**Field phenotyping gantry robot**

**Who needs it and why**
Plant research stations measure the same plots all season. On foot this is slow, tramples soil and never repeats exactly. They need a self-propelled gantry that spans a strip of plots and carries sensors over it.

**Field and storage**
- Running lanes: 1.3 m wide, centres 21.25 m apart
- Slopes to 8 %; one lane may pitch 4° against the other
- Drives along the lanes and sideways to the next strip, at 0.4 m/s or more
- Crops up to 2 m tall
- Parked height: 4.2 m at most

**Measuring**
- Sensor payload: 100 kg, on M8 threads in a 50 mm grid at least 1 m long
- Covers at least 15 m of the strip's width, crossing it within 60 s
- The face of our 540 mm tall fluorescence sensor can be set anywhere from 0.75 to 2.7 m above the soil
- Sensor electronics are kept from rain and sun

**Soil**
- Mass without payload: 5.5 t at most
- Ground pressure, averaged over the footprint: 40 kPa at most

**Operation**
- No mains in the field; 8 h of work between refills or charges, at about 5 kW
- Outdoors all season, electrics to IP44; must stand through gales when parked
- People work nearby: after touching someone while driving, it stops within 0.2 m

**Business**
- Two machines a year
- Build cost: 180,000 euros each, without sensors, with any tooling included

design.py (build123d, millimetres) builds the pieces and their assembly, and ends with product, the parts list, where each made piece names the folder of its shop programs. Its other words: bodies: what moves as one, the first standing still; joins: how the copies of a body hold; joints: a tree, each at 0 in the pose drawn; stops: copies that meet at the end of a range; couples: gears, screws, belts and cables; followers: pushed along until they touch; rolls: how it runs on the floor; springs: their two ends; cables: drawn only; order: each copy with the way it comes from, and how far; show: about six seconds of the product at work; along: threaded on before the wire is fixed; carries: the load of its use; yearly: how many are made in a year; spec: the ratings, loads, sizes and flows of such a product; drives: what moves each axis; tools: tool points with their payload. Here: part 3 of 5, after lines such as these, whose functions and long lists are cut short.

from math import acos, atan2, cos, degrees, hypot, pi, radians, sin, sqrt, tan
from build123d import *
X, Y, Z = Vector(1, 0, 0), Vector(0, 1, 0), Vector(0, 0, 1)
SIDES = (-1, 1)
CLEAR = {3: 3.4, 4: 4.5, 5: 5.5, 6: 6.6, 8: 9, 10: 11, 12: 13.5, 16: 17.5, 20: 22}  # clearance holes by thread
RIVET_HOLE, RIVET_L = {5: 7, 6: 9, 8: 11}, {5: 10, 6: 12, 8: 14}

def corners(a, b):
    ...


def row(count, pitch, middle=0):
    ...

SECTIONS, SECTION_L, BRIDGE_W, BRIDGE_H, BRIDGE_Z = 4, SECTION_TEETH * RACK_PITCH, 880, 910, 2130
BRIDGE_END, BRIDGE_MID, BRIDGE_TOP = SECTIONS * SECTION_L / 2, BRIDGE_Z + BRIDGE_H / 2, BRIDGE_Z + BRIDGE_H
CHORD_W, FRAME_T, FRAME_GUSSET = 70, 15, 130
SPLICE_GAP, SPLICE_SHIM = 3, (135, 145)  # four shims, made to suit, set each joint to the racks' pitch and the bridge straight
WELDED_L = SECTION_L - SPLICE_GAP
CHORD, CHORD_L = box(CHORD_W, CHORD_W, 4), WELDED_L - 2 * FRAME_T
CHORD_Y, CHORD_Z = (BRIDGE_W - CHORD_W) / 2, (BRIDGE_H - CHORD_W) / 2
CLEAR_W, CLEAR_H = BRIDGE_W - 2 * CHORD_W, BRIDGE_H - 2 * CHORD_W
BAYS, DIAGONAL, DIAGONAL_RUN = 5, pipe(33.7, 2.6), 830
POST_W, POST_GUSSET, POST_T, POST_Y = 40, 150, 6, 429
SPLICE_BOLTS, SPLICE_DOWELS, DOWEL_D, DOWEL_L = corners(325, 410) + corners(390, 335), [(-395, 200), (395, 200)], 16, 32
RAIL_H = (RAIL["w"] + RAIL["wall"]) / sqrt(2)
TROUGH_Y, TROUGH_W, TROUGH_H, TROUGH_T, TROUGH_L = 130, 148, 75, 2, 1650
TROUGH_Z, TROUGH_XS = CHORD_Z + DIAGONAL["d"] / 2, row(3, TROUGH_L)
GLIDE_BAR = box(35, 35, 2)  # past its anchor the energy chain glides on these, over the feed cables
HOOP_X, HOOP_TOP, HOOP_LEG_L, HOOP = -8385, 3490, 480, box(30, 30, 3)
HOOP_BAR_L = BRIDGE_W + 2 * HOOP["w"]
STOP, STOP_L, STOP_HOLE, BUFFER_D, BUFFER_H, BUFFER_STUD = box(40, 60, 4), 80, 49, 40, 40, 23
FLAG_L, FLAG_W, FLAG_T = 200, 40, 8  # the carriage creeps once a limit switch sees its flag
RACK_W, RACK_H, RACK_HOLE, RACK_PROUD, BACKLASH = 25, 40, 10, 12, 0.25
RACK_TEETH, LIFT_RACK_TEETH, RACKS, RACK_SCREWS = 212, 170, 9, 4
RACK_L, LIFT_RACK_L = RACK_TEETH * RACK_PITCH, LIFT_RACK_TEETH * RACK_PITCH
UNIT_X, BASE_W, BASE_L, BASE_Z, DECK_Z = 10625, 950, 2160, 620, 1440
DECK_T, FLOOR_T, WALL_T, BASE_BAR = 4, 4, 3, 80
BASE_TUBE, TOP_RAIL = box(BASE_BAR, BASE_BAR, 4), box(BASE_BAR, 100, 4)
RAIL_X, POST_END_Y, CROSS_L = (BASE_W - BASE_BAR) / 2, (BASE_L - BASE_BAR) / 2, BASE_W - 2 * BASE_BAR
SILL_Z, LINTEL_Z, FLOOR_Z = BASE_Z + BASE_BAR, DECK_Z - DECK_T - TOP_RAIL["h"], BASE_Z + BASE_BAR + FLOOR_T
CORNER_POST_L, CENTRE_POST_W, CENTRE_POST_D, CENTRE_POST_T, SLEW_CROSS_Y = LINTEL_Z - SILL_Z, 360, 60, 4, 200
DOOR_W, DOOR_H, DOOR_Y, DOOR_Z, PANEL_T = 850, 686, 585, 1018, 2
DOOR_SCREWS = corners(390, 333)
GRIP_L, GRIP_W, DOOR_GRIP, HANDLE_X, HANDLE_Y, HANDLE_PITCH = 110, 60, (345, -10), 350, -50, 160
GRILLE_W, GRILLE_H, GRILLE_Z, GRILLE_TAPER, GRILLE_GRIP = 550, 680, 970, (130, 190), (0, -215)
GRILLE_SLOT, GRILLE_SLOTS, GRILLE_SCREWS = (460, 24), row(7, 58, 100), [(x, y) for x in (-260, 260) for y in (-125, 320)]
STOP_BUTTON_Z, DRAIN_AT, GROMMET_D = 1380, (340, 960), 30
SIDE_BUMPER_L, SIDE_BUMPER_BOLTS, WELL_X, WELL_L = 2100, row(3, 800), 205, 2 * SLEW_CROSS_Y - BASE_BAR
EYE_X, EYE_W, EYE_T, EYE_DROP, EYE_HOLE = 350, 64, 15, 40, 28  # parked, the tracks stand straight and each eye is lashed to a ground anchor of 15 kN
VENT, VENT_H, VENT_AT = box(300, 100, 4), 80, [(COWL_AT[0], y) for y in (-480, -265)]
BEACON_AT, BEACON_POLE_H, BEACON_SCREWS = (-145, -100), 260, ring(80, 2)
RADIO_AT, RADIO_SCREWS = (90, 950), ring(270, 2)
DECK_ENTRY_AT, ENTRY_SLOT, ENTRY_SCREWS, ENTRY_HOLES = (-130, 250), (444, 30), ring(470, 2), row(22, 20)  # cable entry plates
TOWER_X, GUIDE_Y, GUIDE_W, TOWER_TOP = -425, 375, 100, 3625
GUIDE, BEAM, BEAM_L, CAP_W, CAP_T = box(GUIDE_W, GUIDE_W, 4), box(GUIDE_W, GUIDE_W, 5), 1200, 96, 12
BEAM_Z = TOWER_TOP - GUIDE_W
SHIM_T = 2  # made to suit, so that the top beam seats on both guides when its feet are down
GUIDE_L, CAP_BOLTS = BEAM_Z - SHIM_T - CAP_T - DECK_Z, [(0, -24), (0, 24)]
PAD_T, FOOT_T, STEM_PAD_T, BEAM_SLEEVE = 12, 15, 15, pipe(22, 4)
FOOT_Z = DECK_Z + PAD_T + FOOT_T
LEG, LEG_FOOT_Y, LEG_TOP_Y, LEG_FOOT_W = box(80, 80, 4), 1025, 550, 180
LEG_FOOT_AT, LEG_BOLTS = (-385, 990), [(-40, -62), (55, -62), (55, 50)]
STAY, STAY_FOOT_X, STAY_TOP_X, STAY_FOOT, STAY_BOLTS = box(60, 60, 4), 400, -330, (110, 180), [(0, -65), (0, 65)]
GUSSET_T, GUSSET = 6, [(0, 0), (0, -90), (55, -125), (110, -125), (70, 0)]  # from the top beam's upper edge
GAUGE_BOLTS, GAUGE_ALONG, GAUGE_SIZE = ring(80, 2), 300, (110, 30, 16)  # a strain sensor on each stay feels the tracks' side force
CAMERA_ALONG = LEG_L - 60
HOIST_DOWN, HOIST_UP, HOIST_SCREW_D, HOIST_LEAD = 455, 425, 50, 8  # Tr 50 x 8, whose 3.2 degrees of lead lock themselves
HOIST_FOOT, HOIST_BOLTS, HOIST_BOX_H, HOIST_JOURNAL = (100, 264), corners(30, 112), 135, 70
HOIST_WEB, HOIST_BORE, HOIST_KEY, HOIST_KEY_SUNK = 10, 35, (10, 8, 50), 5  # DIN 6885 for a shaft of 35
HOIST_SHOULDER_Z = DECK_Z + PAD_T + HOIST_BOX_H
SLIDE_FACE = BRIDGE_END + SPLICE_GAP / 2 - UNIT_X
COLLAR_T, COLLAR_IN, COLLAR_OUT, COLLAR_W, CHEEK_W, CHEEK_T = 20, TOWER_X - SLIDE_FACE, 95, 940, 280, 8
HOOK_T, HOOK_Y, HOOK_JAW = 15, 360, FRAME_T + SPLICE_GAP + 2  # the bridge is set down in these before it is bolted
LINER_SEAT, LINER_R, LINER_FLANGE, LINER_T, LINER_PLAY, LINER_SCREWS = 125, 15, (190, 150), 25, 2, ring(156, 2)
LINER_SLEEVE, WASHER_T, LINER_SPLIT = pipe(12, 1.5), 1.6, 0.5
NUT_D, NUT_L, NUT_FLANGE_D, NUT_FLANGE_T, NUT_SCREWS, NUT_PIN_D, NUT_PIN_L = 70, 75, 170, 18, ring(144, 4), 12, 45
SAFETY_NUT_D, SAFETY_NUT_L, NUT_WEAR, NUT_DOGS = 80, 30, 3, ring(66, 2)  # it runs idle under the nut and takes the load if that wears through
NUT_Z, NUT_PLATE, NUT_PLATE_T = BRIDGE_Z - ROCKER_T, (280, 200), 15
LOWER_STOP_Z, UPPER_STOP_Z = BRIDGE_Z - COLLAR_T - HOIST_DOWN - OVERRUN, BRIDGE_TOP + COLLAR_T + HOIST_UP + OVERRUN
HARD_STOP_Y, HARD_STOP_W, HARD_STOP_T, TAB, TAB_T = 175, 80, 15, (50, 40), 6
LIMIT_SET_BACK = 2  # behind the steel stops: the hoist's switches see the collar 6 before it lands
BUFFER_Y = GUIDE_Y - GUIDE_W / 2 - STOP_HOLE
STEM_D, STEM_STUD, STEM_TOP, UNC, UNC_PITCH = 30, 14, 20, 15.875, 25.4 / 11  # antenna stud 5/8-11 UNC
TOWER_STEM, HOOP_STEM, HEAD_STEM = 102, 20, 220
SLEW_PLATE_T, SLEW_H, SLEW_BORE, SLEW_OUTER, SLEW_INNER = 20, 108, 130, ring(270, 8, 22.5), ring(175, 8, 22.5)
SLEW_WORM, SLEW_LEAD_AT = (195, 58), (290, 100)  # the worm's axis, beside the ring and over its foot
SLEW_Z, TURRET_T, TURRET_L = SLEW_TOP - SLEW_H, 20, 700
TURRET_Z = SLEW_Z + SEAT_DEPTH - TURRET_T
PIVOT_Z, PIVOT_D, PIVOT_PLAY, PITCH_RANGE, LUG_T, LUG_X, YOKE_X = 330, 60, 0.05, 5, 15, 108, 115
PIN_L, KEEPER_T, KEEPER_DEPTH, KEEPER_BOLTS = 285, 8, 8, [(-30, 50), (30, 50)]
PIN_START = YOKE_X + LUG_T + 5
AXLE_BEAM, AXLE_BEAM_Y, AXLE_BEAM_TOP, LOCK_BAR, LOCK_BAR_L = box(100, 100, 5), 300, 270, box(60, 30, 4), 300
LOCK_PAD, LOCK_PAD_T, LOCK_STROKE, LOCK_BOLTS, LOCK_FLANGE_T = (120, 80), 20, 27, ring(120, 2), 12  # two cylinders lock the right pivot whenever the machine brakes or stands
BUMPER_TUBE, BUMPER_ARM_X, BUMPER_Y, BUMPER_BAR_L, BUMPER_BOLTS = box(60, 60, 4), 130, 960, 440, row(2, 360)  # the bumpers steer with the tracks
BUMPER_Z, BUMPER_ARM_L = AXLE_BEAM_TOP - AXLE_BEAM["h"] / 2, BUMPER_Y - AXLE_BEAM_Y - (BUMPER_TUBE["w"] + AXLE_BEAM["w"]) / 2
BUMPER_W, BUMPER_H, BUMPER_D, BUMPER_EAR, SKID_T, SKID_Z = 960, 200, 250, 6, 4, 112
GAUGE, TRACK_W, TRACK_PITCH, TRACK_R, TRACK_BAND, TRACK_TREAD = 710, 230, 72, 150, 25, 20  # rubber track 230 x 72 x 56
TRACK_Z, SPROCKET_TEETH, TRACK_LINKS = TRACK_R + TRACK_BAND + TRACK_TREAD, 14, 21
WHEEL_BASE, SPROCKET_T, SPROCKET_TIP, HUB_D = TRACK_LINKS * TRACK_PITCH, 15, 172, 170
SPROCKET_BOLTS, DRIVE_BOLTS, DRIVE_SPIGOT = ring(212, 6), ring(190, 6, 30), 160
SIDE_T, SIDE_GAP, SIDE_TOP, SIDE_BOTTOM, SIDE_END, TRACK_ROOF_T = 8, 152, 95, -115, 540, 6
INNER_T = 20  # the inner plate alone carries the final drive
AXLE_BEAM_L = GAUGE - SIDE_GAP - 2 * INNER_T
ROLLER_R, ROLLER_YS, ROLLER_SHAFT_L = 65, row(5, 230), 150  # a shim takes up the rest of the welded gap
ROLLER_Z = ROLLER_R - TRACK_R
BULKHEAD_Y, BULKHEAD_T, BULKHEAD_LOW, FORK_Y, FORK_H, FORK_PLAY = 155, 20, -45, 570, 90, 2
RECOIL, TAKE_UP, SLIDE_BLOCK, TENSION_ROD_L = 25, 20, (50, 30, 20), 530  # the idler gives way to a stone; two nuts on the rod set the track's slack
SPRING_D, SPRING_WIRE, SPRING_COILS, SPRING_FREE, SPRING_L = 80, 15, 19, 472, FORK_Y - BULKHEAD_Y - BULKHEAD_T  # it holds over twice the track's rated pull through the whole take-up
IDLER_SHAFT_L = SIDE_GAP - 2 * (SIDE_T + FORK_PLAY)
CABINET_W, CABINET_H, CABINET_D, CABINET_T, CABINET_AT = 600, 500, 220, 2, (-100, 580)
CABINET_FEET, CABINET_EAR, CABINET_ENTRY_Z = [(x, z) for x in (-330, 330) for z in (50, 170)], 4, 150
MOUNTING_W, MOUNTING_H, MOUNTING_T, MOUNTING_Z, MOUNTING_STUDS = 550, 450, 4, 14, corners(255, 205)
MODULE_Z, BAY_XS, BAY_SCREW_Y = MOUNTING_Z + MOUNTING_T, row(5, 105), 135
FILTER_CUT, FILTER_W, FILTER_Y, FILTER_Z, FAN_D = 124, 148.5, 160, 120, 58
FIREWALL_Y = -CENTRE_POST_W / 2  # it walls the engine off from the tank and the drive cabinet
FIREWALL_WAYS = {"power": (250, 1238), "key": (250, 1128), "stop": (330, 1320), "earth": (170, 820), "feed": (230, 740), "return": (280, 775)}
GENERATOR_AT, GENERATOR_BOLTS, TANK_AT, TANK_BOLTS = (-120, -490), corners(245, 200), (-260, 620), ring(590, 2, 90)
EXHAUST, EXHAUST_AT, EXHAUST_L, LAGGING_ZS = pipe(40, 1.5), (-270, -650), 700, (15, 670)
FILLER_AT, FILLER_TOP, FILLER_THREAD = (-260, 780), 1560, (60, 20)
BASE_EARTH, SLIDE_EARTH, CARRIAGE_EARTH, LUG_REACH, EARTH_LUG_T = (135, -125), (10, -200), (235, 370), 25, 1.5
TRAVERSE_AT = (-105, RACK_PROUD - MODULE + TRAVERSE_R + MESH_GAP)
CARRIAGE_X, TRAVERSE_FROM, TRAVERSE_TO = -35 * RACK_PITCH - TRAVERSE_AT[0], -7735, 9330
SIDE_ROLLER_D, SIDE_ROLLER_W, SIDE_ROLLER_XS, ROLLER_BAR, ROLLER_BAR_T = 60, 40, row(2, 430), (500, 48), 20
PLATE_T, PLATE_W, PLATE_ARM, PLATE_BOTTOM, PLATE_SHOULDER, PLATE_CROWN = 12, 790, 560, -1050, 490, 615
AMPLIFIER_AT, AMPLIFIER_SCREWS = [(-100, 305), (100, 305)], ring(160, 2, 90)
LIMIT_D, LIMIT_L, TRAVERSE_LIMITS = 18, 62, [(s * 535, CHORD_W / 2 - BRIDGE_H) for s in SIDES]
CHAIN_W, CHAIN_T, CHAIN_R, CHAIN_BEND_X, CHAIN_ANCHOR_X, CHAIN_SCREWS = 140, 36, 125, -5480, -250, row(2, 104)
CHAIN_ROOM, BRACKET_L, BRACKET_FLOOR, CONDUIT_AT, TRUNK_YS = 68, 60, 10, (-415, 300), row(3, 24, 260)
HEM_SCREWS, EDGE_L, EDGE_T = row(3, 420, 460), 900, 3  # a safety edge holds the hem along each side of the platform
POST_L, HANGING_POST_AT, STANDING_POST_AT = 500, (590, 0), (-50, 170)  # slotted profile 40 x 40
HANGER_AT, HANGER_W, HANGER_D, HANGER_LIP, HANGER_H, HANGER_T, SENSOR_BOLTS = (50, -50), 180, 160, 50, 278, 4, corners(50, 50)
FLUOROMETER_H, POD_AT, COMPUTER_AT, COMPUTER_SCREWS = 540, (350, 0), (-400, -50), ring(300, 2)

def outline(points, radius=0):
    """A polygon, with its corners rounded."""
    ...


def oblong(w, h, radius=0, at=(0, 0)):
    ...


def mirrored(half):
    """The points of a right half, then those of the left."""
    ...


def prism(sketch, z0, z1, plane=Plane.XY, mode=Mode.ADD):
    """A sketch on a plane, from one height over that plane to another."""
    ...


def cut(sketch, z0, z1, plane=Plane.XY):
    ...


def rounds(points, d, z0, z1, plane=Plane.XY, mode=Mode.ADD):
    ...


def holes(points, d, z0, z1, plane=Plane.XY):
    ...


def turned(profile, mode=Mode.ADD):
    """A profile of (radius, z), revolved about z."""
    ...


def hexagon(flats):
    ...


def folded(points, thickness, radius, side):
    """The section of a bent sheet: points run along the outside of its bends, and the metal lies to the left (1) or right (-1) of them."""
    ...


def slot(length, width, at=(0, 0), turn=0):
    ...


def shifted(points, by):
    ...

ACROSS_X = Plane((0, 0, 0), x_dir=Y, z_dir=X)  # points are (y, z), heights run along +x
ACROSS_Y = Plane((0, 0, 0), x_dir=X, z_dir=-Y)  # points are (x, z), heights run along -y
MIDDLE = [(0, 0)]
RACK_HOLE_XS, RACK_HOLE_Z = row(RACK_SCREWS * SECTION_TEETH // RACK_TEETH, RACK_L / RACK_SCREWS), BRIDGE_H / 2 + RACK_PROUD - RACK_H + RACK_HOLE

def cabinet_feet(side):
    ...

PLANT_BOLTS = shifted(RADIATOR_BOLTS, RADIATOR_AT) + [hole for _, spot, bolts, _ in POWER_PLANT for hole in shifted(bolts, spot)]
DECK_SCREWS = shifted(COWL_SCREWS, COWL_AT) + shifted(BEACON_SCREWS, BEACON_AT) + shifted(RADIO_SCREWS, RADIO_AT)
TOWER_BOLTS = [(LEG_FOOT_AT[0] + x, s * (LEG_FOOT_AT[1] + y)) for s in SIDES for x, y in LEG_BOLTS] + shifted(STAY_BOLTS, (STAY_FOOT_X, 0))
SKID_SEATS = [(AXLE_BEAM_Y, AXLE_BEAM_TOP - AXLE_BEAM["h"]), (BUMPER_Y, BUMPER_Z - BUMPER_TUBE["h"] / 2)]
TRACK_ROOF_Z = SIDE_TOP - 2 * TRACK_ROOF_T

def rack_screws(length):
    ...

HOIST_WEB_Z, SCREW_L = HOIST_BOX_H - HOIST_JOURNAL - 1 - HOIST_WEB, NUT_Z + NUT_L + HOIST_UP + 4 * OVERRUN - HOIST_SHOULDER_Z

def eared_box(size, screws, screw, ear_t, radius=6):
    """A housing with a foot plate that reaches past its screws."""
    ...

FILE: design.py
def make_cabinet():
    """It stands on its -y wall, on ears outside the sealed room. The cut-outs are made to order."""
    with BuildPart() as p:
        t, top = CABINET_T, ACROSS_Y.offset(-CABINET_H / 2)
        prism(oblong(CABINET_W, CABINET_H), 0, CABINET_D)
        prism(oblong(2 * CABINET_FEET[-1][0] + 30, CABINET_EAR, 0, (0, (CABINET_EAR - CABINET_H) / 2)), 30, 190)
        cut(oblong(CABINET_W - 2 * t, CABINET_H - 2 * t), t, CABINET_D)
        rounds(MOUNTING_STUDS, 18, t, MOUNTING_Z)
        rounds(MOUNTING_STUDS, 8, MOUNTING_Z, MODULE_Z + 12)
        holes(CABINET_FEET, CLEAR[8], 0, CABINET_H / 2, ACROSS_Y)
        cut(oblong(*ENTRY_SLOT, 6, (0, CABINET_ENTRY_Z)), 0, t, top)
        holes(shifted(ENTRY_SCREWS, (0, CABINET_ENTRY_Z)), CLEAR[5], 0, t, top)
        for s in SIDES:
            cut(oblong(FILTER_CUT, FILTER_CUT, 0, (-s * FILTER_Y, FILTER_Z)), s * (CABINET_W / 2 - t), s * CABINET_W / 2, ACROSS_X)
    return p.part


def make_cabinet_door():
    with BuildPart() as p:
        prism(oblong(CABINET_W, CABINET_H - 4, 0, (0, 2)), 0, 18)
        prism(oblong(CABINET_W, 4, 0, (0, 2 - CABINET_H / 2)), 0, 2)
        cut(oblong(CABINET_W - 2 * CABINET_T, CABINET_H - 12), 0, 16)
        rounds([(CABINET_W / 2 - 35, y) for y in row(2, 300)], 28, 18, 23)  # quarter-turn locks
    return p.part


def filter_unit(depth):
    """It snaps into the cabinet's wall, on its own seal."""
    with BuildPart() as p:
        edge = FILTER_CUT / 2 - 0.2
        prism(oblong(FILTER_W, FILTER_W, 4), 0, 16)
        prism(oblong(2 * edge, 2 * edge), -depth, 0)
        prism(outline(mirrored([(edge + 0.7, -CABINET_T - 0.1), (edge, -CABINET_T - 4)])), -15, 15, ACROSS_X)
        cut(oblong(2 * edge - 3, 2 * edge - 3), 1.5 - depth, 0)
        for y in row(8, 15):
            cut(oblong(FILTER_CUT, 7, 0, (0, y)), 8, 16)
    return p.part


def make_filter_fan():
    return filter_unit(FAN_D)


def make_outlet_filter():
    return filter_unit(22)


def make_fuel_tank():
    with BuildPart() as p:
        add(eared_box(TANK, TANK_BOLTS, 8, 8, 30))
        holes([FILLER_ON_TANK], FILLER_THREAD[0], TANK[2] - FILLER_THREAD[1] - 5, TANK[2])
    return p.part


AMPLIFIER, COMPUTER, GENERATOR = (130, 135, 110), (260, 170, 60), (445, 540, 555)
TANK, RADIATOR, BATTERY = (230, 540, 400), (500, 90, 580), (175, 210, 190)
OUTLET_AT = (EXHAUST_AT[0] - GENERATOR_AT[0], EXHAUST_AT[1] - GENERATOR_AT[1])
FILLER_ON_TANK = (FILLER_AT[0] - TANK_AT[0], FILLER_AT[1] - TANK_AT[1])


def make_amplifier():
    return eared_box(AMPLIFIER, AMPLIFIER_SCREWS, 6, 5)


def make_computer():
    with BuildPart() as p:
        add(eared_box(COMPUTER, COMPUTER_SCREWS, 8, 4))
        for x in row(13, 19):
            prism(oblong(5, 150, 0, (x, 0)), 60, 80)
    return p.part


def make_radio_receiver():
    with BuildPart() as p:
        add(eared_box((230, 140, 110), RADIO_SCREWS, 6, 4, 20))
        prism(outline(mirrored([(115, 110), (105, 180), (50, 220)])), -50, 50, ACROSS_Y)
        holes(MIDDLE, GROMMET_D + 8, 0, 4)
    return p.part


def make_cable_entry():
    with BuildPart() as p:
        prism(oblong(ENTRY_SLOT[0] + 44, ENTRY_SLOT[1] + 20, 8), 0, 10)
        holes([(x, 0) for x in ENTRY_HOLES], 16, 0, 10)
        holes(ENTRY_SCREWS, CLEAR[5], 0, 10)
    return p.part


def make_grommet():
    """It is pushed into a sheet until its lip springs out behind it."""
    with BuildPart() as p:
        r = GROMMET_D / 2
        turned([(11.5, -7), (r - 1, -7), (r + 0.8, -4.1), (r, -4.1), (r, 0), (r + 3, 0), (r + 3, 2), (11.5, 2)])
    return p.part


def make_gland():
    with BuildPart() as p:
        prism(hexagon(19), 0, 3.5)
        turned([(0, -8), (8, -8), (8, 0), (7.6, 0), (7.6, 5.5), (10.6, 5.5), (10.6, 19), (7.6, 25), (0, 25)])
        holes(MIDDLE, 9, -8, 25)
    return p.part


def make_grip():
    """A flush grip that snaps into a panel."""
    with BuildPart() as p:
        prism(oblong(GRIP_L + 12, GRIP_W + 12, 5), 0, 2)
        prism(oblong(GRIP_L - 0.4, GRIP_W - 0.4), -18, 0)
        edge = GRIP_W / 2 - 0.2
        prism(outline(mirrored([(edge + 0.7, -PANEL_T - 0.1), (edge, -PANEL_T - 4)])), -15, 15, ACROSS_X)
        cut(oblong(GRIP_L - 3.4, GRIP_W - 3.4), -16.5, 2)
    return p.part


def make_handle():
    with BuildPart() as p:
        h = HANDLE_PITCH / 2
        prism(outline(mirrored([(h - 25, 34), (h - 10, 22), (h - 10, 0), (h + 10, 0), (h + 10, 30), (h - 18, 48)])), -11, 11, ACROSS_X)
        holes([(0, -h), (0, h)], 6, 0, 14)
    return p.part


def make_stop_button():
    with BuildPart() as p:
        turned([(0, -16), (11, -16), (11, 0), (30, 0), (30, 6), (14, 10), (14, 26), (28, 26), (30, 34), (20, 44), (0, 46)])
    return p.part


def rotary_head(size):
    with BuildPart() as p:
        rounds(MIDDLE, 22, -16, 0)
        rounds(MIDDLE, size, 0, 10)
        prism(oblong(0.8 * size, 10, 4), 10, 32)
    return p.part


def make_main_switch_handle():
    return rotary_head(64)


def make_key_switch():
    return rotary_head(30)


CONTACT_BLOCK, SWITCH_BLOCK = (60, 60, 60), (100, 80, 90)


def switch_block(size):
    """Its sealed housing is screwed onto its head from behind the panel."""
    with BuildPart() as p:
        prism(oblong(*size[:2], 3), 0, size[2])
        holes(MIDDLE, 22, 0, 15)
    return p.part


def make_contact_block():
    return switch_block(CONTACT_BLOCK)


def make_main_switch():
    return switch_block(SWITCH_BLOCK)


def make_bumper():
    """Its ear lies on the bumper bar, at z = 0. The foam is deeper than the machine's stopping way."""
    with BuildPart() as p:
        back, middle = BUMPER_TUBE["w"] / 2, -BUMPER_TUBE["h"] / 2
        prism(oblong(BUMPER_D, BUMPER_H, 0, (back + BUMPER_D / 2, middle)), -BUMPER_W / 2, BUMPER_W / 2, ACROSS_X)
        fillet(p.edges().filter_by(Axis.X).group_by(Axis.Y)[-1], 60)
        prism(oblong(BUMPER_BAR_L, 2 * back), 0, BUMPER_EAR)
        holes([(x, 0) for x in BUMPER_BOLTS], CLEAR[8], 0, BUMPER_EAR)
    return p.part


def make_side_bumper():
    with BuildPart() as p:
        prism(outline([(-40, 0), (-40, -50), (100, -80), (150, -60), (150, -20), (100, 0)]), -SIDE_BUMPER_L / 2, SIDE_BUMPER_L / 2, ACROSS_X)
        holes([(x, 0) for x in SIDE_BUMPER_BOLTS], CLEAR[8], -12, 0)
        holes([(x, 0) for x in SIDE_BUMPER_BOLTS], 26, -80, -12)
    return p.part


def make_safety_edge():
    """Its carrier lies on z = 0, with the rubber profile below the screws."""
    with BuildPart() as p:
        prism(outline([(12, 0), (12, EDGE_T), (-12, EDGE_T), (-12, 30), (-26, 42), (-40, 30), (-40, 0)]), -EDGE_L / 2, EDGE_L / 2, ACROSS_X)
        holes([(z - HEM_SCREWS[1], 0) for z in HEM_SCREWS], CLEAR[5], 0, EDGE_T)
    return p.part


def make_side_roller_sleeve():
    with BuildPart() as p:
        top = SIDE_ROLLER_W + 2
        turned([(6.1, 0), (11, 0), (11, 10), (14, 10), (14, top - 10), (11, top - 10), (11, top), (6.1, top)])
    return p.part


def make_side_roller():
    with BuildPart() as p:
        r, top = SIDE_ROLLER_D / 2, SIDE_ROLLER_W + 1
        turned([(11.05, 1), (r - 2, 1), (r, 3), (r, top - 2), (r - 2, top), (11.05, top), (11.05, top - 8.95), (14.05, top - 8.95), (14.05, 9.95), (11.05, 9.95)])
    return p.part


def make_beacon_pole():
    with BuildPart() as p:
        turned([(6, 4), (19, 4), (19, 0), (50, 0), (50, 4), (26, 4), (26, BEACON_POLE_H - 50), (60, BEACON_POLE_H - 20), (60, BEACON_POLE_H), (6, BEACON_POLE_H)])
        holes(BEACON_SCREWS, CLEAR[6], 0, 4)
    return p.part


def make_beacon():
    with BuildPart() as p:
        turned([(0, -16), (6, -16), (6, 0), (75, 0), (78, 30), (72, 170), (50, 215), (20, 230), (0, 230)])
    return p.part


def make_antenna():
    with BuildPart() as p:
        turned([(UNC / 2, 0), (18, 0), (22, 18), (70, 34), (70, 40), (45, 47), (0, 50), (0, 22), (UNC / 2, 22)])
    return p.part


def make_wlan_antenna():
    with BuildPart() as p:
        prism(slot(84, 50), 0, 78)
        fillet(p.edges().group_by(Axis.Z)[-1], 22)
        rounds(MIDDLE, 6, -RIVET_L[6], 0)
    return p.part


def make_modem_antenna():
    with BuildPart() as p:
        turned([(0, -14), (8, -14), (8, 0), (35, 0), (35, 12), (28, 50), (15, 62), (0, 64)])
    return p.part


def make_tower_camera():
    with BuildPart() as p:
        turned([(0, -RIVET_L[8]), (4, -RIVET_L[8]), (4, 0), (20, 0), (20, 6), (10, 10), (10, 28), (26, 32), (26, 85), (22, 85), (20, 78), (0, 78)])
    return p.part


def make_limit_switch():
    """Inductive, M18 x 1. Its sensing face is at z = 0."""
    with BuildPart() as p:
        turned([(0, -LIMIT_L), (6, -LIMIT_L), (6, -56), (LIMIT_D / 2, -56), (LIMIT_D / 2, 0), (0, 0)])
    return p.part


def make_sensor_post():
    with BuildPart() as p:
        prism(oblong(40, 40, 4), 0, POST_L)
        for a in range(0, 360, 90):
            cut(outline(mirrored([(4, 20), (4, 15.5), (10, 15.5), (4, 8)])), 0, POST_L, Plane.XY.rotated((0, 0, a)))
        holes(MIDDLE, 10, 0, 25)
        holes(MIDDLE, 10, POST_L - 25, POST_L)
    return p.part


def make_range_finder():
    with BuildPart() as p:
        turned([(0, 12), (5, 12), (5, 0), (20, 0), (20, -35), (14, -35), (14, -32), (0, -32)])
    return p.part


def make_fluorometer():
    with BuildPart() as p:
        prism(oblong(170, 170, 12), -90, 0)
        prism(oblong(230, 230, 14), -135, -90)
        prism(oblong(215, 215, 14), -FLUOROMETER_H, -135)
        holes(MIDDLE, 150, -FLUOROMETER_H, 15 - FLUOROMETER_H)
        holes(SENSOR_BOLTS, 8, -18, 0)
    return p.part


def make_camera_pod():
    with BuildPart() as p:
        prism(oblong(130, 130, 12), -6, 0)
        turned([(0, -6), (45, -6), (45, -120), (120, -130), (120, -175), (178, -190), (182, -215), (182, -380), (150, -430), (80, -465), (35, -470), (35, -490), (0, -490)])
        holes(SENSOR_BOLTS, CLEAR[8], -6, 0)
    return p.part


# The energy chain glides in the trough. Its bend and its end brackets are solids; the straight runs between them stand with the cables
CHAIN_LOW = TROUGH_Z + TROUGH_T - BRIDGE_H / 2  # from the top of the bridge
CHAIN_BEND = [(300, 0), (-CHAIN_R - CHAIN_T / 2, 0), (-CHAIN_R - CHAIN_T / 2, 330), (1250, 2 * CHAIN_T)]


def make_energy_chain():
    with BuildPart() as p:
        for s in SIDES:
            prism(folded(CHAIN_BEND, CHAIN_T, CHAIN_R - CHAIN_T / 2, -1), s * CHAIN_ROOM / 2, s * CHAIN_W / 2, ACROSS_Y)
        prism(folded(CHAIN_BEND, 4, CHAIN_R + CHAIN_T / 2 - 4, -1), -CHAIN_ROOM / 2, CHAIN_ROOM / 2, ACROSS_Y)
    return p.part


def make_chain_bracket():
    with BuildPart() as p:
        prism(oblong(BRACKET_L, CHAIN_W), 0, CHAIN_T)
        cut(oblong(CHAIN_ROOM, CHAIN_T - 8, 0, (0, CHAIN_T / 2)), -BRACKET_L, BRACKET_L, ACROSS_X)
        holes([(0, y) for y in CHAIN_SCREWS], CLEAR[6], 0, CHAIN_T)
        holes([(0, y) for y in CHAIN_SCREWS], 12, BRACKET_FLOOR, CHAIN_T)  # the upper run glides over the heads
    return p.part


# ======== Where each copy goes, what it is joined to, and in which order

PLACES, BODIES, JOINS, NAMED = {}, {"chassis": []}, [], {}


def at(x=0, y=0, z=0, up=Z, along=None):
    """A place with the piece's z along up, and its x along along."""
    along = along if along is not None else Y if abs(Vector(up).X) > 0.9 else X
    return Plane((x, y, z), x_dir=along, z_dir=up).location


def on(place, points, z=0, up=Z):
    """Places at points of a piece's own plane."""
    return [place * at(x, y, z, up) for x, y in points]


def slanted(start, end, normal):
    """The place of a mitred tube between two parallel faces."""
    axis = (Vector(end) - Vector(start)).normalized()
    return at(*start, axis, (axis * normal.dot(axis) - normal).normalized())


def axis_of(place):
    return Plane(place).z_dir


def listed(vector):
    return [round(v, 4) + 0.0 for v in vector]


class Bench:
    """A sub-assembly: a frame, the body that its copies move with, and the steps that build it."""

    def __init__(self, name, frame, body):
        self.name, self.frame, self.body, self.steps = name, frame, body, []

    def aside(self, name, place=Location(), body=None):
        return Bench(f"{self.name} {name}", self.frame * place, body or self.body)

    def copy(self, piece, place, body=None):
        PLACES.setdefault(piece, []).append(self.frame * place)
        name = f"{piece}-{len(PLACES[piece])}"
        BODIES.setdefault(body or self.body, []).append(name)
        return name

    def way(self, direction):
        return listed(axis_of(self.frame * at(up=direction)))

    def spot(self, place):
        return listed((self.frame * place).position)

    def path(self, moves):
        return [listed(Vector(self.way(move)) * Vector(move).length) for move in moves]

    def step(self, names, way, travel):
        self.steps.append({"put": names, "from": self.way(way), "travel": travel} if self.steps else {"put": names})

    def put(self, piece, places, way=Z, travel=100, to=(), join="weld", body=None):
        """One step. Each new copy is joined to every copy in to."""
        names = [self.copy(piece, place, body) for place in (places if isinstance(places, list) else [places])]
        self.step(names, way, travel)
        JOINS.extend([name, other, join] for name in names for other in to)
        return names

    def screw(self, piece, places, travel=60, body=None):
        """Fasteners, all along the axis of the first."""
        places = places if isinstance(places, list) else [places]
        return self.put(piece, places, axis_of(places[0]), travel, body=body)

    def screw_singly(self, piece, places, travel=60, body=None):
        for place in places:
            self.screw(piece, place, travel, body)

    def reach_in(self, piece, place, moves, body=None):
        """A piece whose way in turns corners: the moves lead from its place to the outside."""
        name = self.copy(piece, place, body)
        self.steps.append({"put": [name], "path": self.path(moves)})
        return name

    def rivet_nuts(self, d, places, wall):
        """Set from outside, after painting."""
        self.put(f"Rivet nut M{d}", places, axis_of((places if isinstance(places, list) else [places])[0]), 20, wall, "crimp")

    def unit(self, fixed, moving, body, place, way, travel):
        """The two parts of a bought unit, in one step."""
        names = [self.copy(fixed, place), self.copy(moving, place, body)]
        self.step(names, way, travel)
        return names

    def fit(self, group, way=Z, travel=100):
        self.steps.append({"group": group.name, "steps": group.steps})
        self.steps.append({"put": ["@" + group.name], "from": self.way(way), "travel": travel} if len(self.steps) > 1 else {"put": ["@" + group.name]})

    def hang(self, group, moves):
        """A group whose way in turns corners."""
        self.steps += [{"group": group.name, "steps": group.steps}, {"put": ["@" + group.name], "path": self.path(moves)}]


JOINTS, COUPLES, STOPS, DRIVES, WHEELS, FOLLOWERS, SPRINGS = [], [], [], [], [], [], []


def hinge(bench, name, body, place, **more):
    """A joint of that name, whose body turns about the z of place."""
    JOINTS.append({"name": name, "type": "hinge", "on": bench.body, "moves": body, "at": bench.spot(place), "axis": bench.way(axis_of(place)), **more})


def slider(bench, name, place, travel, stops):
    """A body of that name that slides along the z of place, between two pairs of copies that meet."""
    JOINTS.append({"name": name, "type": "slide", "on": bench.body, "moves": name, "at": bench.spot(place), "axis": bench.way(axis_of(place)), "range": travel})
    STOPS.extend({"joint": name, "at": end, "between": pair} for end, pair in zip(travel, stops))


def antenna(bench, stem, length, place):
    bench.screw(stem, place, 30)
    return bench.screw("Satellite antenna", place * Pos(0, 0, length), 30)

def earth(bench, place, moves, body=None):
    """An earth lead's lug, on a bare spot, with a bolt of its own."""
    bench.reach_in("Earth lug", place, moves, body)
    bench.reach_in("Bolt M8x12", place * Pos(0, 0, EARTH_LUG_T), moves, body)


def panel_switch(bench, head, block, place, wall, moves):
    bench.screw(head, place, 30)
    bench.reach_in(block, place * at(z=-wall, up=-Z), moves)


def limit_switches(bench, places, seats):
    """Screwed through their plate from the side of their plugs, and locked by a nut on its front."""
    bench.put("Limit switch", places, -axis_of(places[0]), 70)
    bench.screw("Limit switch nut", seats, 60)


def bridge_section(bench, number):
    """MIG-welded on a flat bed; the stainless rails with 309L wire. The dowel holes of neighbours are reamed together."""
    middle = (number - (SECTIONS - 1) / 2) * SECTION_L
    b, end = bench.aside(f"section {number + 1}", Pos(middle, 0, BRIDGE_MID)), CHORD_L / 2
    frames = b.put("End frame", at(-WELDED_L / 2, up=X))
    chords = {}
    for y, z in corners(1, 1):
        chords[y, z], = b.put("Rack chord" if (y, z) == (-1, 1) else "Chord", at(-end, y * CHORD_Y, z * CHORD_Z, X), X, 50, frames)
    frames = frames + b.put("End frame", at(end, up=X), X, 50, chords.values())
    bays = [(x, (-1) ** k * DIAGONAL_RUN / 2) for k, x in enumerate(row(BAYS, SECTION_L / BAYS))]
    for s in SIDES:
        b.put("Side diagonal", [slanted((x + s * run, s * CHORD_Y, -CLEAR_H / 2), (x - s * run, s * CHORD_Y, CLEAR_H / 2), Z) for x, run in bays], s * Y, 80, [chords[s, -1], chords[s, 1]])
    for s in SIDES:
        braces = b.put("Plan diagonal", [slanted((x + s * run, -CLEAR_W / 2, s * CHORD_Z), (x - s * run, CLEAR_W / 2, s * CHORD_Z), Y) for x, run in bays], s * Z, 80, [chords[-1, s], chords[1, s]])
    for s in SIDES:
        posts = b.put("Post plate", [at(e * end, s * POST_Y, 0, e * Y, -e * X) for e in SIDES], s * Y, 40, [chords[s, -1], chords[s, 1]])
        JOINS.extend([post, frame, "weld"] for post, frame in zip(posts, frames))
        b.put("Rail", at(-WELDED_L / 2, -CHORD_Y, s * (BRIDGE_H / 2 + RAIL_H), X, (0, -s, -s)), s * Z, 40, [chords[-1, s]])
    troughs = b.put("Trough", [at(x, TROUGH_Y, TROUGH_Z) for x in TROUGH_XS[::2]], Z, 80)
    JOINS.extend([troughs[k // 3], braces[k], "weld"] for k in (0, 1, 3, 4))
    troughs = [troughs[0], *b.put("Trough", at(0, TROUGH_Y, TROUGH_Z), Z, 80, troughs + braces[2:3]), troughs[1]]
    if middle > CHAIN_ANCHOR_X:
        for x, trough in zip(TROUGH_XS, troughs):
            b.put("Glide bar", [at(x - TROUGH_L / 2, TROUGH_Y + y, TROUGH_Z + TROUGH_T + GLIDE_BAR["h"] / 2, X) for y in CHAIN_SCREWS], Z, 90, [trough])
    if number == 0:
        top = HOOP_TOP - BRIDGE_MID
        legs = [b.put("Hoop leg", at(HOOP_X - middle, s * (BRIDGE_W + HOOP["w"]) / 2, top - HOOP["h"] - HOOP_LEG_L), s * Y, 40, [chords[s, 1]])[0] for s in SIDES]
        bar = b.put("Hoop bar", at(HOOP_X - middle, -HOOP_BAR_L / 2, top - HOOP["h"] / 2, Y), Z, 40, legs)
        b.put("Antenna pad", at(HOOP_X - middle, 0, top), Z, 40, bar)
    if number in (0, SECTIONS - 1):
        s, limit = (1, TRAVERSE_TO) if number else (-1, TRAVERSE_FROM)
        face = limit + s * (PLATE_ARM + BUFFER_H) - middle
        b.put("Limit flag", at(face - s * (FLAG_L / 2 + 10), -BRIDGE_W / 2, -CHORD_Z, -Y), -Y, 40, [chords[-1, -1]])
        post = b.put("Stop post", at(face + s * STOP["w"] / 2, -BRIDGE_W / 2, -CHORD_Z, -Y, -s * X), -Y, 40, [chords[-1, -1]])
        seat = at(face, -BRIDGE_W / 2 - STOP_HOLE, -CHORD_Z, -s * X)
        b.rivet_nuts(8, seat, post)
        NAMED["traverse buffer", s], = b.screw("Buffer", seat, 30)
    b.rivet_nuts(8, [at(x, -BRIDGE_W / 2, RACK_HOLE_Z, -Y) for x in RACK_HOLE_XS if middle + x > BRIDGE_END - RACKS * RACK_L], [chords[-1, 1]])
    return b


def splice(bench, x):
    """The shims slide in from the top and the sides; bolts and nuts come from inside the lattice."""
    for i, j in corners(1, 1):
        bench.put("Splice shim", at(x, i * BRIDGE_W / 2, BRIDGE_MID + j * BRIDGE_H / 2, i * j * X, i * Y), Z if j > 0 else i * Y, 150)
    face = FRAME_T + SPLICE_GAP / 2
    for piece, s, out, draw in (("Bolt M16x60", -1, face, 62), ("Washer M16", 1, face, 32), ("Lock nut M16", 1, face + 3, 32)):
        for y, z in SPLICE_BOLTS:
            bench.reach_in(piece, at(x + s * out, y, BRIDGE_MID + z, s * X), [draw * s * X, (0, -0.3 * y, -0.3 * z)])


def bridge(main):
    b = Bench("bridge", Location(), "bridge")
    for number in range(SECTIONS):
        x = number * SECTION_L - BRIDGE_END
        if number:
            b.put("Dowel", [at(x - DOWEL_L / 2, y, BRIDGE_MID + z, X) for y, z in SPLICE_DOWELS], X, 30, [f"End frame-{len(PLACES['End frame'])}"], "press")
        b.fit(bridge_section(b, number), X, 100)
        if number:
            splice(b, x)
    for k in range(RACKS):
        place = at(BRIDGE_END - (RACKS - k) * RACK_L, -BRIDGE_W / 2, BRIDGE_TOP + RACK_PROUD - RACK_H, -Y)
        rack, = b.put("Rack", place, -Y, 40)
        b.screw("Screw M8x30", on(place, rack_screws(RACK_L), RACK_W - 9), 40)
        if place.position.X < CARRIAGE_X + TRAVERSE_AT[0]:
            NAMED["rack"] = rack
    antenna(b, "Hoop stem", HOOP_STEM, at(HOOP_X, 0, HOOP_TOP + STEM_PAD_T))
    main.fit(b, Z, 1700)
    ends = Bench("bridge ends", Location(), "bridge")
    ends.steps = main.steps
    for s, side in zip(SIDES, ("left", "right")):
        for y, z in SPLICE_DOWELS:
            dowel = ends.reach_in("Dowel", at(s * BRIDGE_END - DOWEL_L / 2, y, BRIDGE_MID + z, X), [-45 * s * X, (0, -0.3 * y, 0)])
            JOINS.append([dowel, NAMED["slide frame", side], "press"])
        splice(ends, s * BRIDGE_END)


def undercarriage(unit, side):
    """Two track frames, one turned half round, on two axle beams."""
    b = unit.aside("undercarriage", body=f"{side} undercarriage")
    frame = b.aside("frame")
    beams = frame.put("Axle beam", [at(-AXLE_BEAM_L / 2, s * AXLE_BEAM_Y, AXLE_BEAM_TOP - AXLE_BEAM["h"] / 2, X) for s in SIDES])
    lugs = frame.put("Pivot lug", [at(s * LUG_X, 0, PIVOT_Z, -s * X, -s * Y) for s in SIDES], Z, 200, beams)
    if side == "left":  # this unit holds the bridge upright while it drives
        frame.put("Lock bar", [at(-LOCK_BAR_L / 2, s * AXLE_BEAM_Y, AXLE_BEAM_TOP + LOCK_BAR["h"] / 2, X) for s in SIDES], Z, 50)
    else:
        frame.put("Lock pad", [at(0, s * AXLE_BEAM_Y, AXLE_BEAM_TOP) for s in SIDES], Z, 50)
    pads, bars = frame.steps[-1]["put"], []
    JOINS.extend([pad, beam, "weld"] for pad, beam in zip(pads, beams))
    for s, beam in zip(SIDES, beams):
        arm = frame.put("Bumper arm", at(s * BUMPER_ARM_X, s * (AXLE_BEAM_Y + AXLE_BEAM["w"] / 2), BUMPER_Z, s * Y), s * Y, 50, [beam])
        bars += frame.put("Bumper bar", at(-BUMPER_BAR_L / 2, s * BUMPER_Y, BUMPER_Z, X), s * Y, 50, arm)
    tracks = {name: Rot(0, 0, a) * Pos(GAUGE / 2, 0, TRACK_Z) for name, a in (("outer", 0), ("inner", 180))}
    for name, place in tracks.items():
        t = frame.aside(name, place)
        plates = t.put("Inner track plate", at(-SIDE_GAP / 2 - INNER_T, up=X))
        JOINS.extend([plates[0], beam, "weld"] for beam in beams)
        between = t.put("Bulkhead", at(0, BULKHEAD_Y + BULKHEAD_T, 0, -Y), X, 50, plates) + t.put("Track roof", at(z=TRACK_ROOF_Z), Z, 50, plates)
        t.put("Outer track plate", at(SIDE_GAP / 2, up=X), X, 50, between)
        NAMED[f"{side} {name}", "bulkhead"] = between[0]
        frame.fit(t, axis_of(place * at(up=X)), 50)
    b.fit(frame)
    for s, lug in zip(SIDES, lugs):
        b.put("Pivot bush", at(s * LUG_X, 0, PIVOT_Z, s * X), s * X, 30, [lug], "press")
    for name, place in tracks.items():
        running_gear(b, place, f"{side} {name}")
    for s, beam, bar in zip(SIDES, beams, bars):
        guards(b, at(along=s * X), beam, bar)
    turret = unit.aside("turret", body=f"{side} turret" if side == "right" else b.body)
    plate = turret.put("Turret plate", at(z=TURRET_Z))
    cheeks = turret.put("Turret cheek", [at(s * YOKE_X, 0, PIVOT_Z, s * X, s * Y) for s in SIDES], -Z, 50, plate)
    slew = [turret.copy("Slew drive housing", at(z=SLEW_Z), "chassis"), turret.copy("Slew drive ring", at(z=SLEW_Z))]
    turret.step(slew, Z, 50)
    turret.screw("Bolt M16x40, thread lock", on(at(z=TURRET_Z), SLEW_INNER, up=-Z), 50)
    if side == "right":
        for k, (s, pad) in enumerate(zip(SIDES, pads)):
            axle_lock(turret, f"lock plunger {k + 1}", at(0, s * AXLE_BEAM_Y, TURRET_Z, Z, s * X), pad)
    b.fit(turret, Z, 200)
    keeper = at(YOKE_X + LUG_T, 0, PIVOT_Z, X)
    b.put("Pivot pin", at(-PIN_START, 0, PIVOT_Z, X), X, 300, body=turret.body)
    b.put("Keeper plate", keeper, Z, 60, body=turret.body)
    b.screw("Bolt M10x20", on(keeper, KEEPER_BOLTS, KEEPER_T), 30, turret.body)
    b.screw_singly("Grease nipple", [at(-PIN_START, 0, PIVOT_Z, -X), at(PIN_L - PIN_START, 0, PIVOT_Z, X)], 15, turret.body)
    for name, place in tracks.items():
        track = b.copy("Rubber track", place * at(up=X))
        b.steps.append({"put": [track], "in_place": "wound"})  # it is levered over the sprocket and the drawn-back idler
        COUPLES.append({"follows": f"{side} {name} idler", "drive": f"{side} {name} track", "between": NAMED[f"{side} {name}"], "belt": track})
    hinge(unit, f"{side} steering", turret.body, at(z=SLEW_Z), range=[-90, 90])
    DRIVES.append({"joint": f"{side} steering", "by": slew, "rated": 8000, "peak": 10000, "speed": 2.9, "brake": True})
    if side == "right":  # this one follows uneven soil, which turns it and holds it
        hinge(turret, "pitch", b.body, at(z=PIVOT_Z, up=X), range=[-PITCH_RANGE, PITCH_RANGE], holds_by="load")
        STOPS.extend({"joint": "pitch", "at": s * PITCH_RANGE, "between": [beam, cheeks[0]]} for s, beam in zip(SIDES, beams))
    return b


def guards(under, place, beam, bar):
    """The skid plate and the bumper at one end of an undercarriage."""
    seats = [on(place, [(x, y) for x in BUMPER_BOLTS], z, -Z) for y, z in SKID_SEATS]
    ear, bolts = place * at(0, BUMPER_Y, BUMPER_Z + BUMPER_TUBE["h"] / 2), [(x, 0) for x in BUMPER_BOLTS]
    for nuts, tube in ((seats[0], beam), (seats[1], bar), (on(ear, bolts), bar)):
        under.rivet_nuts(8, nuts, [tube])
    under.put("Skid plate", place, -Z, 90)
    under.screw("Bolt M8x20, thread lock", [seat * Pos(0, 0, SKID_T) for seat in seats[0] + seats[1]], 25)
    under.put("Bumper", ear, Z, 150)
    under.screw("Bolt M8x20, thread lock", on(ear, bolts, BUMPER_EAR), 25)


def axle_lock(turret, name, place, pad):
    """The oil's precharge keeps the plunger on its pad. Without current the valve is shut, and the pivot rigid."""
    cylinder, plunger = turret.unit("Lock cylinder", "Lock plunger", name, place, -Z, 50)
    turret.screw("Bolt M12x30, thread lock", on(place, LOCK_BOLTS, -LOCK_FLANGE_T, -Z), 35)
    slider(turret, name, place, [-LOCK_STROKE, LOCK_STROKE], [[plunger, cylinder]] * 2)
    FOLLOWERS.append({"joint": name, "between": [plunger, pad], "toward": -1})


def tensioner(t, name, idler_at):
    """The idler's fork slides in the track frame, and a spring holds it out against the nuts on its rod."""
    fork, bulkhead = t.aside("idler", body=f"{name} fork"), NAMED[name, "bulkhead"]
    seat, yoke_at = at(0, BULKHEAD_Y + BULKHEAD_T, 0, Y), at(0, FORK_Y + BULKHEAD_T, 0, -Y)
    yoke = fork.put("Fork yoke", yoke_at)
    for x, s in ((-IDLER_SHAFT_L / 2 - SIDE_T, -1), (IDLER_SHAFT_L / 2, 1)):
        fork.put("Fork cheek", Pos(x, 0, 0) * idler_at, s * X, 30, yoke)
    guide, = fork.put("Spring guide", at(0, FORK_Y, 0, -Y), -Y, 30, yoke)
    fork.put("Tension rod, thread lock", yoke_at * at(up=-Z), -Y, 410)
    spring, = fork.put("Recoil spring", seat, -Y, 520, body=t.body)
    idler = fork.unit("Idler shaft", "Idler", f"{name} idler", idler_at, Y, 250)[1]
    t.fit(fork, Y, 790)
    washer, *_ = [t.reach_in(piece, at(0, BULKHEAD_Y - y, 0, -Y), [(y - 100) * Y, -160 * Z], fork.body) for piece, y in (("Washer M20", 0), ("Nut M20", 3), ("Lock nut M20", 21))]
    for s in SIDES:
        block = idler_at * at(z=s * (IDLER_SHAFT_L / 2 + SIDE_T), up=s * Z)
        t.screw("Slide block", block, 30, fork.body)
        t.screw("Bolt M12x50, thread lock", block * Pos(0, 0, SLIDE_BLOCK[2]), 55, fork.body)
    slider(t, fork.body, seat, [-RECOIL, 0], [[guide, bulkhead], [washer, bulkhead]])
    SPRINGS.append({"copy": spring, "from": [t.body, t.spot(seat)], "to": [fork.body, t.spot(seat * Pos(0, 0, SPRING_L))]})
    hinge(fork, f"{name} idler", f"{name} idler", idler_at)
    return idler


def running_gear(under, place, name):
    t = under.aside(name, place)
    t.steps = under.steps
    inside, outside, shim = -SIDE_GAP / 2 - INNER_T, SIDE_GAP / 2 + SIDE_T, SIDE_GAP - ROLLER_SHAFT_L
    idler, drive_at = tensioner(t, name, at(0, WHEEL_BASE / 2, 0, X)), at(0, -WHEEL_BASE / 2, 0, X)
    rollers = {f"{name} roller {k + 1}": at(0, y, ROLLER_Z, X) for k, y in enumerate(ROLLER_YS)}
    for body, spot in rollers.items():
        WHEELS.append([body, t.unit("Roller shaft", "Track roller", body, spot * Pos(0, 0, -shim / 2), -Z, 120)[1]])
    t.put("Roller shim", [spot * Pos(0, 0, SIDE_GAP / 2 - shim) for spot in rollers.values()], -Z, 60)
    for bolt, z, way in (("Bolt M12x40, thread lock", inside, -Z), ("Bolt M12x30, thread lock", outside, Z)):
        t.screw(bolt, [spot * at(z=z, up=way) for spot in rollers.values()], 50)
    drive = t.unit("Final drive case", "Final drive hub", f"{name} sprocket", drive_at, X, 450)
    t.screw_singly("Bolt M12x40, thread lock", on(drive_at, DRIVE_BOLTS, inside, -Z), 50)
    sprocket, = t.put("Sprocket", drive_at, X, 120, body=f"{name} sprocket")
    t.screw("Bolt M12x40, thread lock", on(drive_at, SPROCKET_BOLTS, SPROCKET_T / 2), 50, f"{name} sprocket")
    hinge(t, f"{name} track", f"{name} sprocket", drive_at)
    for body, spot in rollers.items():
        hinge(t, body, body, spot)
    WHEELS.extend([[f"{name} track", sprocket], [f"{name} idler", idler]])
    DRIVES.append({"joint": f"{name} track", "by": drive, "rated": 430, "peak": 1000, "speed": 180, "brake": True})
    NAMED[name] = [idler, sprocket]


def base(unit, side):
    """MIG-welded in a jig, with the two guides of the tower."""
    b = unit.aside("base")
    sill, lintel = SILL_Z - BASE_BAR / 2, LINTEL_Z + TOP_RAIL["h"] / 2
    rails = lambda z: [at(s * RAIL_X, s * BASE_L / 2, z, -s * Y, s * X) for s in SIDES]
    across = lambda y, z: [at(-CROSS_L / 2, s * y, z, X) for s in SIDES]
    low = b.put("Bottom rail", rails(sill))
    middle = b.put("Cross member", across(SLEW_CROSS_Y, sill), Z, 100, low)
    ends = b.put("Cross member", across(POST_END_Y, sill), Z, 100, low)
    well = b.put("Well member", [at(s * WELL_X, -WELL_L / 2, sill, Y) for s in SIDES], Z, 100, middle)
    b.put("Slew plate", at(z=BASE_Z - SLEW_PLATE_T), -Z, 50, middle + well)
    for s, end in zip(SIDES, ends):
        b.put("Lashing eye", [at(e * EYE_X, s * POST_END_Y, BASE_Z, X) for e in SIDES], -Z, 30, [end])
    floor = b.put("Floor", at(z=SILL_Z), Z, 50, middle + ends + well)
    posts = [b.put("Corner post", [at(s * RAIL_X, e * POST_END_Y, SILL_Z) for e in SIDES], Z, 50, [rail])
             + b.put("Switch post" if (side, s) == ("left", 1) else "Centre post", centre_post(s), Z, 50, [rail]) for s, rail in zip(SIDES, low)]
    firewall = b.put("Firewall", at(0, FIREWALL_Y, FLOOR_Z, -Y), -Y, 50, floor + [under[-1] for under in posts]) if side == "left" else []
    high = [b.put("Top rail", place, Z, 50, under)[0] for place, under in zip(rails(lintel), posts)]
    top = b.put("Cross member", across(GUIDE_Y, DECK_Z - DECK_T - BASE_BAR / 2), Z, 100, high)
    walls = [b.put("End wall", end_wall(s), s * Y, 50, [ends[k], posts[0][k], posts[1][k]])[0] for k, s in enumerate(SIDES)]
    deck = b.put("Engine deck" if side == "left" else "Deck", at(z=DECK_Z - DECK_T), Z, 50, high + top + walls + firewall)
    b.put("Vent collar", on(at(z=DECK_Z), VENT_AT), Z, 50, deck)
    if side == "left":
        NAMED["collars"] = b.put("Deck collar", on(at(z=DECK_Z), [EXHAUST_AT, FILLER_AT]), Z, 50, deck)
    pad, stops = DECK_Z + PAD_T / 2, []
    b.put("Leg pad", leg_plates(pad), Z, 50, deck)
    b.put("Stay pad", at(STAY_FOOT_X, 0, pad), Z, 50, deck)
    b.put("Hoist pad", at(TOWER_X, 0, pad), Z, 50, deck)
    landings = b.put("Lower stop", [at(TOWER_X, s * HARD_STOP_Y, DECK_Z, -Y) for s in SIDES], Z, 50, deck)
    for s in SIDES:
        guide = b.put("Guide", at(TOWER_X, s * GUIDE_Y, DECK_Z), Z, 50, deck)
        b.put("Guide cap", at(TOWER_X, s * GUIDE_Y, DECK_Z + GUIDE_L), Z, 50, guide)
        stops += b.put("Stop post", at(TOWER_X, s * (GUIDE_Y - GUIDE_W / 2), HOIST_STOP_Z - STOP["w"] / 2, -s * Y, Z), -s * Y, 30, guide)
    b.put("Switch tab", LOWER_TAB, Z, 50, landings[1:])
    for k, s in enumerate(SIDES):
        b.rivet_nuts(8, at(TOWER_X, s * BUFFER_Y, HOIST_STOP_Z), [stops[k]])
        b.rivet_nuts(8, [at(s * RAIL_X, y, BASE_Z, -Z) for y in SIDE_BUMPER_BOLTS], [low[k]])
        b.rivet_nuts(6, on(end_wall(s), GRILLE_SCREWS, WALL_T), [walls[k]])
        for rail, e in ((low[k], -1), (high[k], 1)):
            b.rivet_nuts(6, [place for j in SIDES for place in on(door_at(s, j), [(x, y) for x, y in DOOR_SCREWS if e * y > 0])], [rail])
    b.rivet_nuts(8, on(at(z=FLOOR_Z), cabinet_feet(1) + (cabinet_feet(-1) if side == "right" else PLANT_BOLTS)), floor)
    b.rivet_nuts(6, on(at(z=DECK_Z), DECK_SCREWS), deck)
    b.rivet_nuts(5, on(at(*DECK_ENTRY_AT, DECK_Z), ENTRY_SCREWS), deck)
    b.put("Grommet", on(at(z=FLOOR_Z), [(s * DRAIN_AT[0], s * DRAIN_AT[1]) for s in SIDES] + [SLEW_LEAD_AT]), Z, 20, floor, "snap")
    b.put("Grommet", on(at(z=DECK_Z - DECK_T), [BEACON_AT, RADIO_AT], up=-Z), -Z, 20, deck, "snap")
    if firewall:
        b.put("Grommet", on(at(0, FIREWALL_Y, 0, Y, -X), [(-x, z) for x, z in FIREWALL_WAYS.values()]), Y, 20, firewall, "snap")
    return b


HOIST_STOP_Z = BRIDGE_Z - COLLAR_T - HOIST_DOWN - BUFFER_H
LOWER_TAB = at(TOWER_X, HARD_STOP_Y + (HARD_STOP_T + TAB[0]) / 2, LOWER_STOP_Z - 35, Z, Y)
UPPER_TAB = at(TOWER_X + (GUIDE_W + TAB[0]) / 2, HARD_STOP_Y, BEAM_Z + BEAM["r"] + TAB_T, -Z)
LOWER_LIMIT, UPPER_LIMIT = (at(tab.position.X, tab.position.Y, z, axis_of(tab)) for tab, z in ((LOWER_TAB, LOWER_STOP_Z - LIMIT_SET_BACK), (UPPER_TAB, UPPER_STOP_Z + LIMIT_SET_BACK)))
STAY_AT = slanted((STAY_FOOT_X, 0, FOOT_Z), (STAY_TOP_X, 0, TOWER_TOP), Z)
GAUGE_AT = STAY_AT * at(STAY["w"] / 2, 0, GAUGE_ALONG, X, Z)


def end_wall(s):
    return at(0, s * BASE_L / 2, GRILLE_Z, s * Y, -s * X)


def centre_post(s):
    return at(s * BASE_W / 2, 0, SILL_Z + CORNER_POST_L / 2, -s * X, Z)


def door_at(i, j):
    return at(i * BASE_W / 2, j * DOOR_Y, DOOR_Z, i * X, i * Y)


def leg_at(s):
    return slanted((TOWER_X, s * LEG_FOOT_Y, FOOT_Z), (TOWER_X, s * LEG_TOP_Y, BEAM_Z), Z)


def leg_plates(z):
    return [at(LEG_FOOT_AT[0], s * LEG_FOOT_AT[1], z, s * Z) for s in SIDES]


def hoist(unit, side):
    motor_at, screw_at, body = at(TOWER_X, 0, DECK_Z + PAD_T), at(TOWER_X, 0, HOIST_SHOULDER_Z), f"{side} hoist screw"
    buffers = unit.screw("Buffer", [at(TOWER_X, s * BUFFER_Y, HOIST_STOP_Z) for s in SIDES], 30)
    limit_switches(unit, [LOWER_LIMIT], [LOWER_TAB * Pos(0, 0, TAB_T)])
    jack, nut_at = unit.aside("jack"), at(TOWER_X, 0, NUT_Z)
    motor = jack.unit("Hoist gearmotor", "Hoist worm wheel", body, motor_at, Z, 50)
    spindle = jack.aside("spindle", body=body)
    screw = [spindle.copy("Lead screw", screw_at), spindle.copy("Lead nut", nut_at, "bridge")]
    spindle.step([*screw, spindle.copy("Safety nut", nut_at * Pos(0, 0, -NUT_FLANGE_T - NUT_WEAR), "bridge")], Z, 0)
    spindle.put("Key 10x8x50", screw_at * Pos(HOIST_BORE / 2 - HOIST_KEY_SUNK, 0, -HOIST_JOURNAL / 2), X, 20)
    jack.fit(spindle, Z, 100)
    jack.screw("Screw M12x30, thread lock", motor_at * at(z=HOIST_WEB_Z, up=-Z), 90, body)
    unit.fit(jack, Z, 50)
    unit.screw("Bolt M12x30, thread lock", on(motor_at, HOIST_BOLTS, FOOT_T), 35)
    unit.put("Rocker plate", nut_at, Z, 600, body="bridge")
    slide = unit.aside("slide", body="bridge")
    frame = slide.put("End frame", at(SLIDE_FACE, 0, BRIDGE_MID, X))
    collars = [slide.put("Slide collar", at(TOWER_X, 0, z), s * Z, 50, frame)[0] for s, z in zip(SIDES, (BRIDGE_Z - COLLAR_T, BRIDGE_TOP))]
    slide.put("Nut plate", at(TOWER_X, 0, BRIDGE_Z), Z, 50, collars[:1])
    slide.put("Bridge hook", [at(SLIDE_FACE, s * HOOK_Y, BRIDGE_Z, -Y) for s in SIDES], -X, 80, collars[:1])
    for s in SIDES:
        slide.put("Slide cheek", at(SLIDE_FACE + CHEEK_W / 2, s * (BRIDGE_W + CHEEK_T) / 2, BRIDGE_MID, -Y), s * Y, 50, frame + collars)
    for s in SIDES:
        liners = [at(TOWER_X, e * GUIDE_Y, BRIDGE_MID + s * (BRIDGE_H / 2 + COLLAR_T), s * Z, half * X) for e, half in corners(1, 1)]
        slide.put("Floating liner", liners[:2], s * Z, 30)
        slide.put("Guide liner", liners[2:], s * Z, 30)
        for piece, z in (("Liner sleeve", 0), ("Washer M8", LINER_T), ("Screw M8x40", LINER_T + WASHER_T)):
            slide.screw(piece, [place for liner in liners for place in on(liner, LINER_SCREWS[:1], z)], 50)
    unit.fit(slide, Z, 1500)
    seats = on(at(TOWER_X, 0, BRIDGE_Z), NUT_SCREWS, up=-Z)
    unit.screw_singly("Washer M12", [seat * Pos(0, 0, NUT_PIN_L - 2.5) for seat in seats], 20, "bridge")
    unit.screw_singly("Shoulder screw, thread lock", seats, 70, "bridge")
    if side == "left":
        earth(unit, at(TOWER_X + SLIDE_EARTH[0], SLIDE_EARTH[1], BRIDGE_TOP, -Z), [-30 * Z], "bridge")
    hinge(unit, body, body, screw_at)
    COUPLES.append({"follows": body, "drive": "hoist", "ratio": -360 / HOIST_LEAD, "between": screw, "unit": True})
    NAMED["hoist", side], NAMED["slide frame", side] = (motor, buffers[0], collars), frame[0]


def tower(unit, side):
    """The top beam with its legs and stay, welded, then lowered onto the guides."""
    b, middle = unit.aside("tower"), at(TOWER_X, 0, BEAM_Z)
    beam = b.put("Top beam", at(TOWER_X, -BEAM_L / 2, BEAM_Z + GUIDE_W / 2, Y))
    cap_bolts = [(x, s * GUIDE_Y + y) for s in SIDES for x, y in CAP_BOLTS]
    b.put("Beam sleeve", on(middle, cap_bolts), Z, 110, beam)
    head = b.put("Tower head plate", at(TOWER_X, 0, TOWER_TOP), Z, 30, beam)
    legs, tubes = [leg_at(s) for s in SIDES], []
    for s, leg, foot in zip(SIDES, legs, leg_plates(FOOT_Z - FOOT_T / 2)):
        b.put("Beam cap", at(TOWER_X, s * BEAM_L / 2, BEAM_Z + GUIDE_W / 2, s * Y), s * Y, 30, beam)
        tubes += b.put("Tower leg", leg, -Z, 50, beam)
        b.put("Leg foot", foot, -Z, 30, tubes[-1:])
    stay = b.put("Tower stay", STAY_AT, -Z, 50, head)
    for s in SIDES:
        b.put("Stay gusset", at(TOWER_X + GUIDE_W / 2, s * (STAY["h"] + GUSSET_T) / 2, TOWER_TOP, -Y), s * Y, 30, beam + head + stay)
    b.put("Upper stop", [at(TOWER_X, s * HARD_STOP_Y, UPPER_STOP_Z, -Y) for s in SIDES], -Z, 30, beam)
    b.put("Switch tab", UPPER_TAB, X, 30, beam)
    b.put("Weld boss", on(GAUGE_AT, GAUGE_BOLTS, up=-Z), axis_of(GAUGE_AT), 30, stay)
    b.put("Stay foot", at(STAY_FOOT_X, 0, FOOT_Z - FOOT_T / 2), -Z, 30, stay)
    seats = on(middle, [(0, s * BUFFER_Y) for s in SIDES], up=-Z)
    b.rivet_nuts(8, seats, beam)
    NAMED["hoist top", side] = b.screw("Buffer", seats, 30)[0]
    limit_switches(b, [UPPER_LIMIT], [UPPER_TAB * Pos(0, 0, TAB_T)])
    b.screw("Strain sensor", GAUGE_AT, 30)
    b.screw("Bolt M10x30", on(GAUGE_AT, GAUGE_BOLTS, GAUGE_SIZE[2]), 35)
    for leg, tube in zip(legs, tubes):
        seat = leg * at(-LEG["w"] / 2, 0, CAMERA_ALONG, -X)
        b.rivet_nuts(8, seat, [tube])
        b.screw("Tower camera", seat, 20)
    antenna(b, "Tower stem", TOWER_STEM, at(TOWER_X, 0, TOWER_TOP + STEM_PAD_T))
    unit.put("Cap shim", on(middle, [(0, s * GUIDE_Y) for s in SIDES], -SHIM_T), Z, 30)
    unit.fit(b, Z, 2300)
    unit.screw("Bolt M12x30, thread lock", on(at(z=FOOT_Z), TOWER_BOLTS), 35)
    unit.screw("Bolt M12x120", on(middle, cap_bolts, GUIDE_W), 130)


CABINETS = {1: ("Double servo drive", "Double servo drive", "Main contactor", "Fieldbus terminal", "Power supply"),
            -1: ("Buffer battery", "Safety controller", "Controller", "Network switch", "Correction modem")}


def cabinet_at(s):
    return at(CABINET_AT[0], s * CABINET_AT[1], FLOOR_Z + CABINET_H / 2, X)


def cable_entry(bench, place):
    bench.put("Cable entry", place, axis_of(place), 30)
    bench.screw("Screw M5x20", on(place, ENTRY_SCREWS, 10), 25)
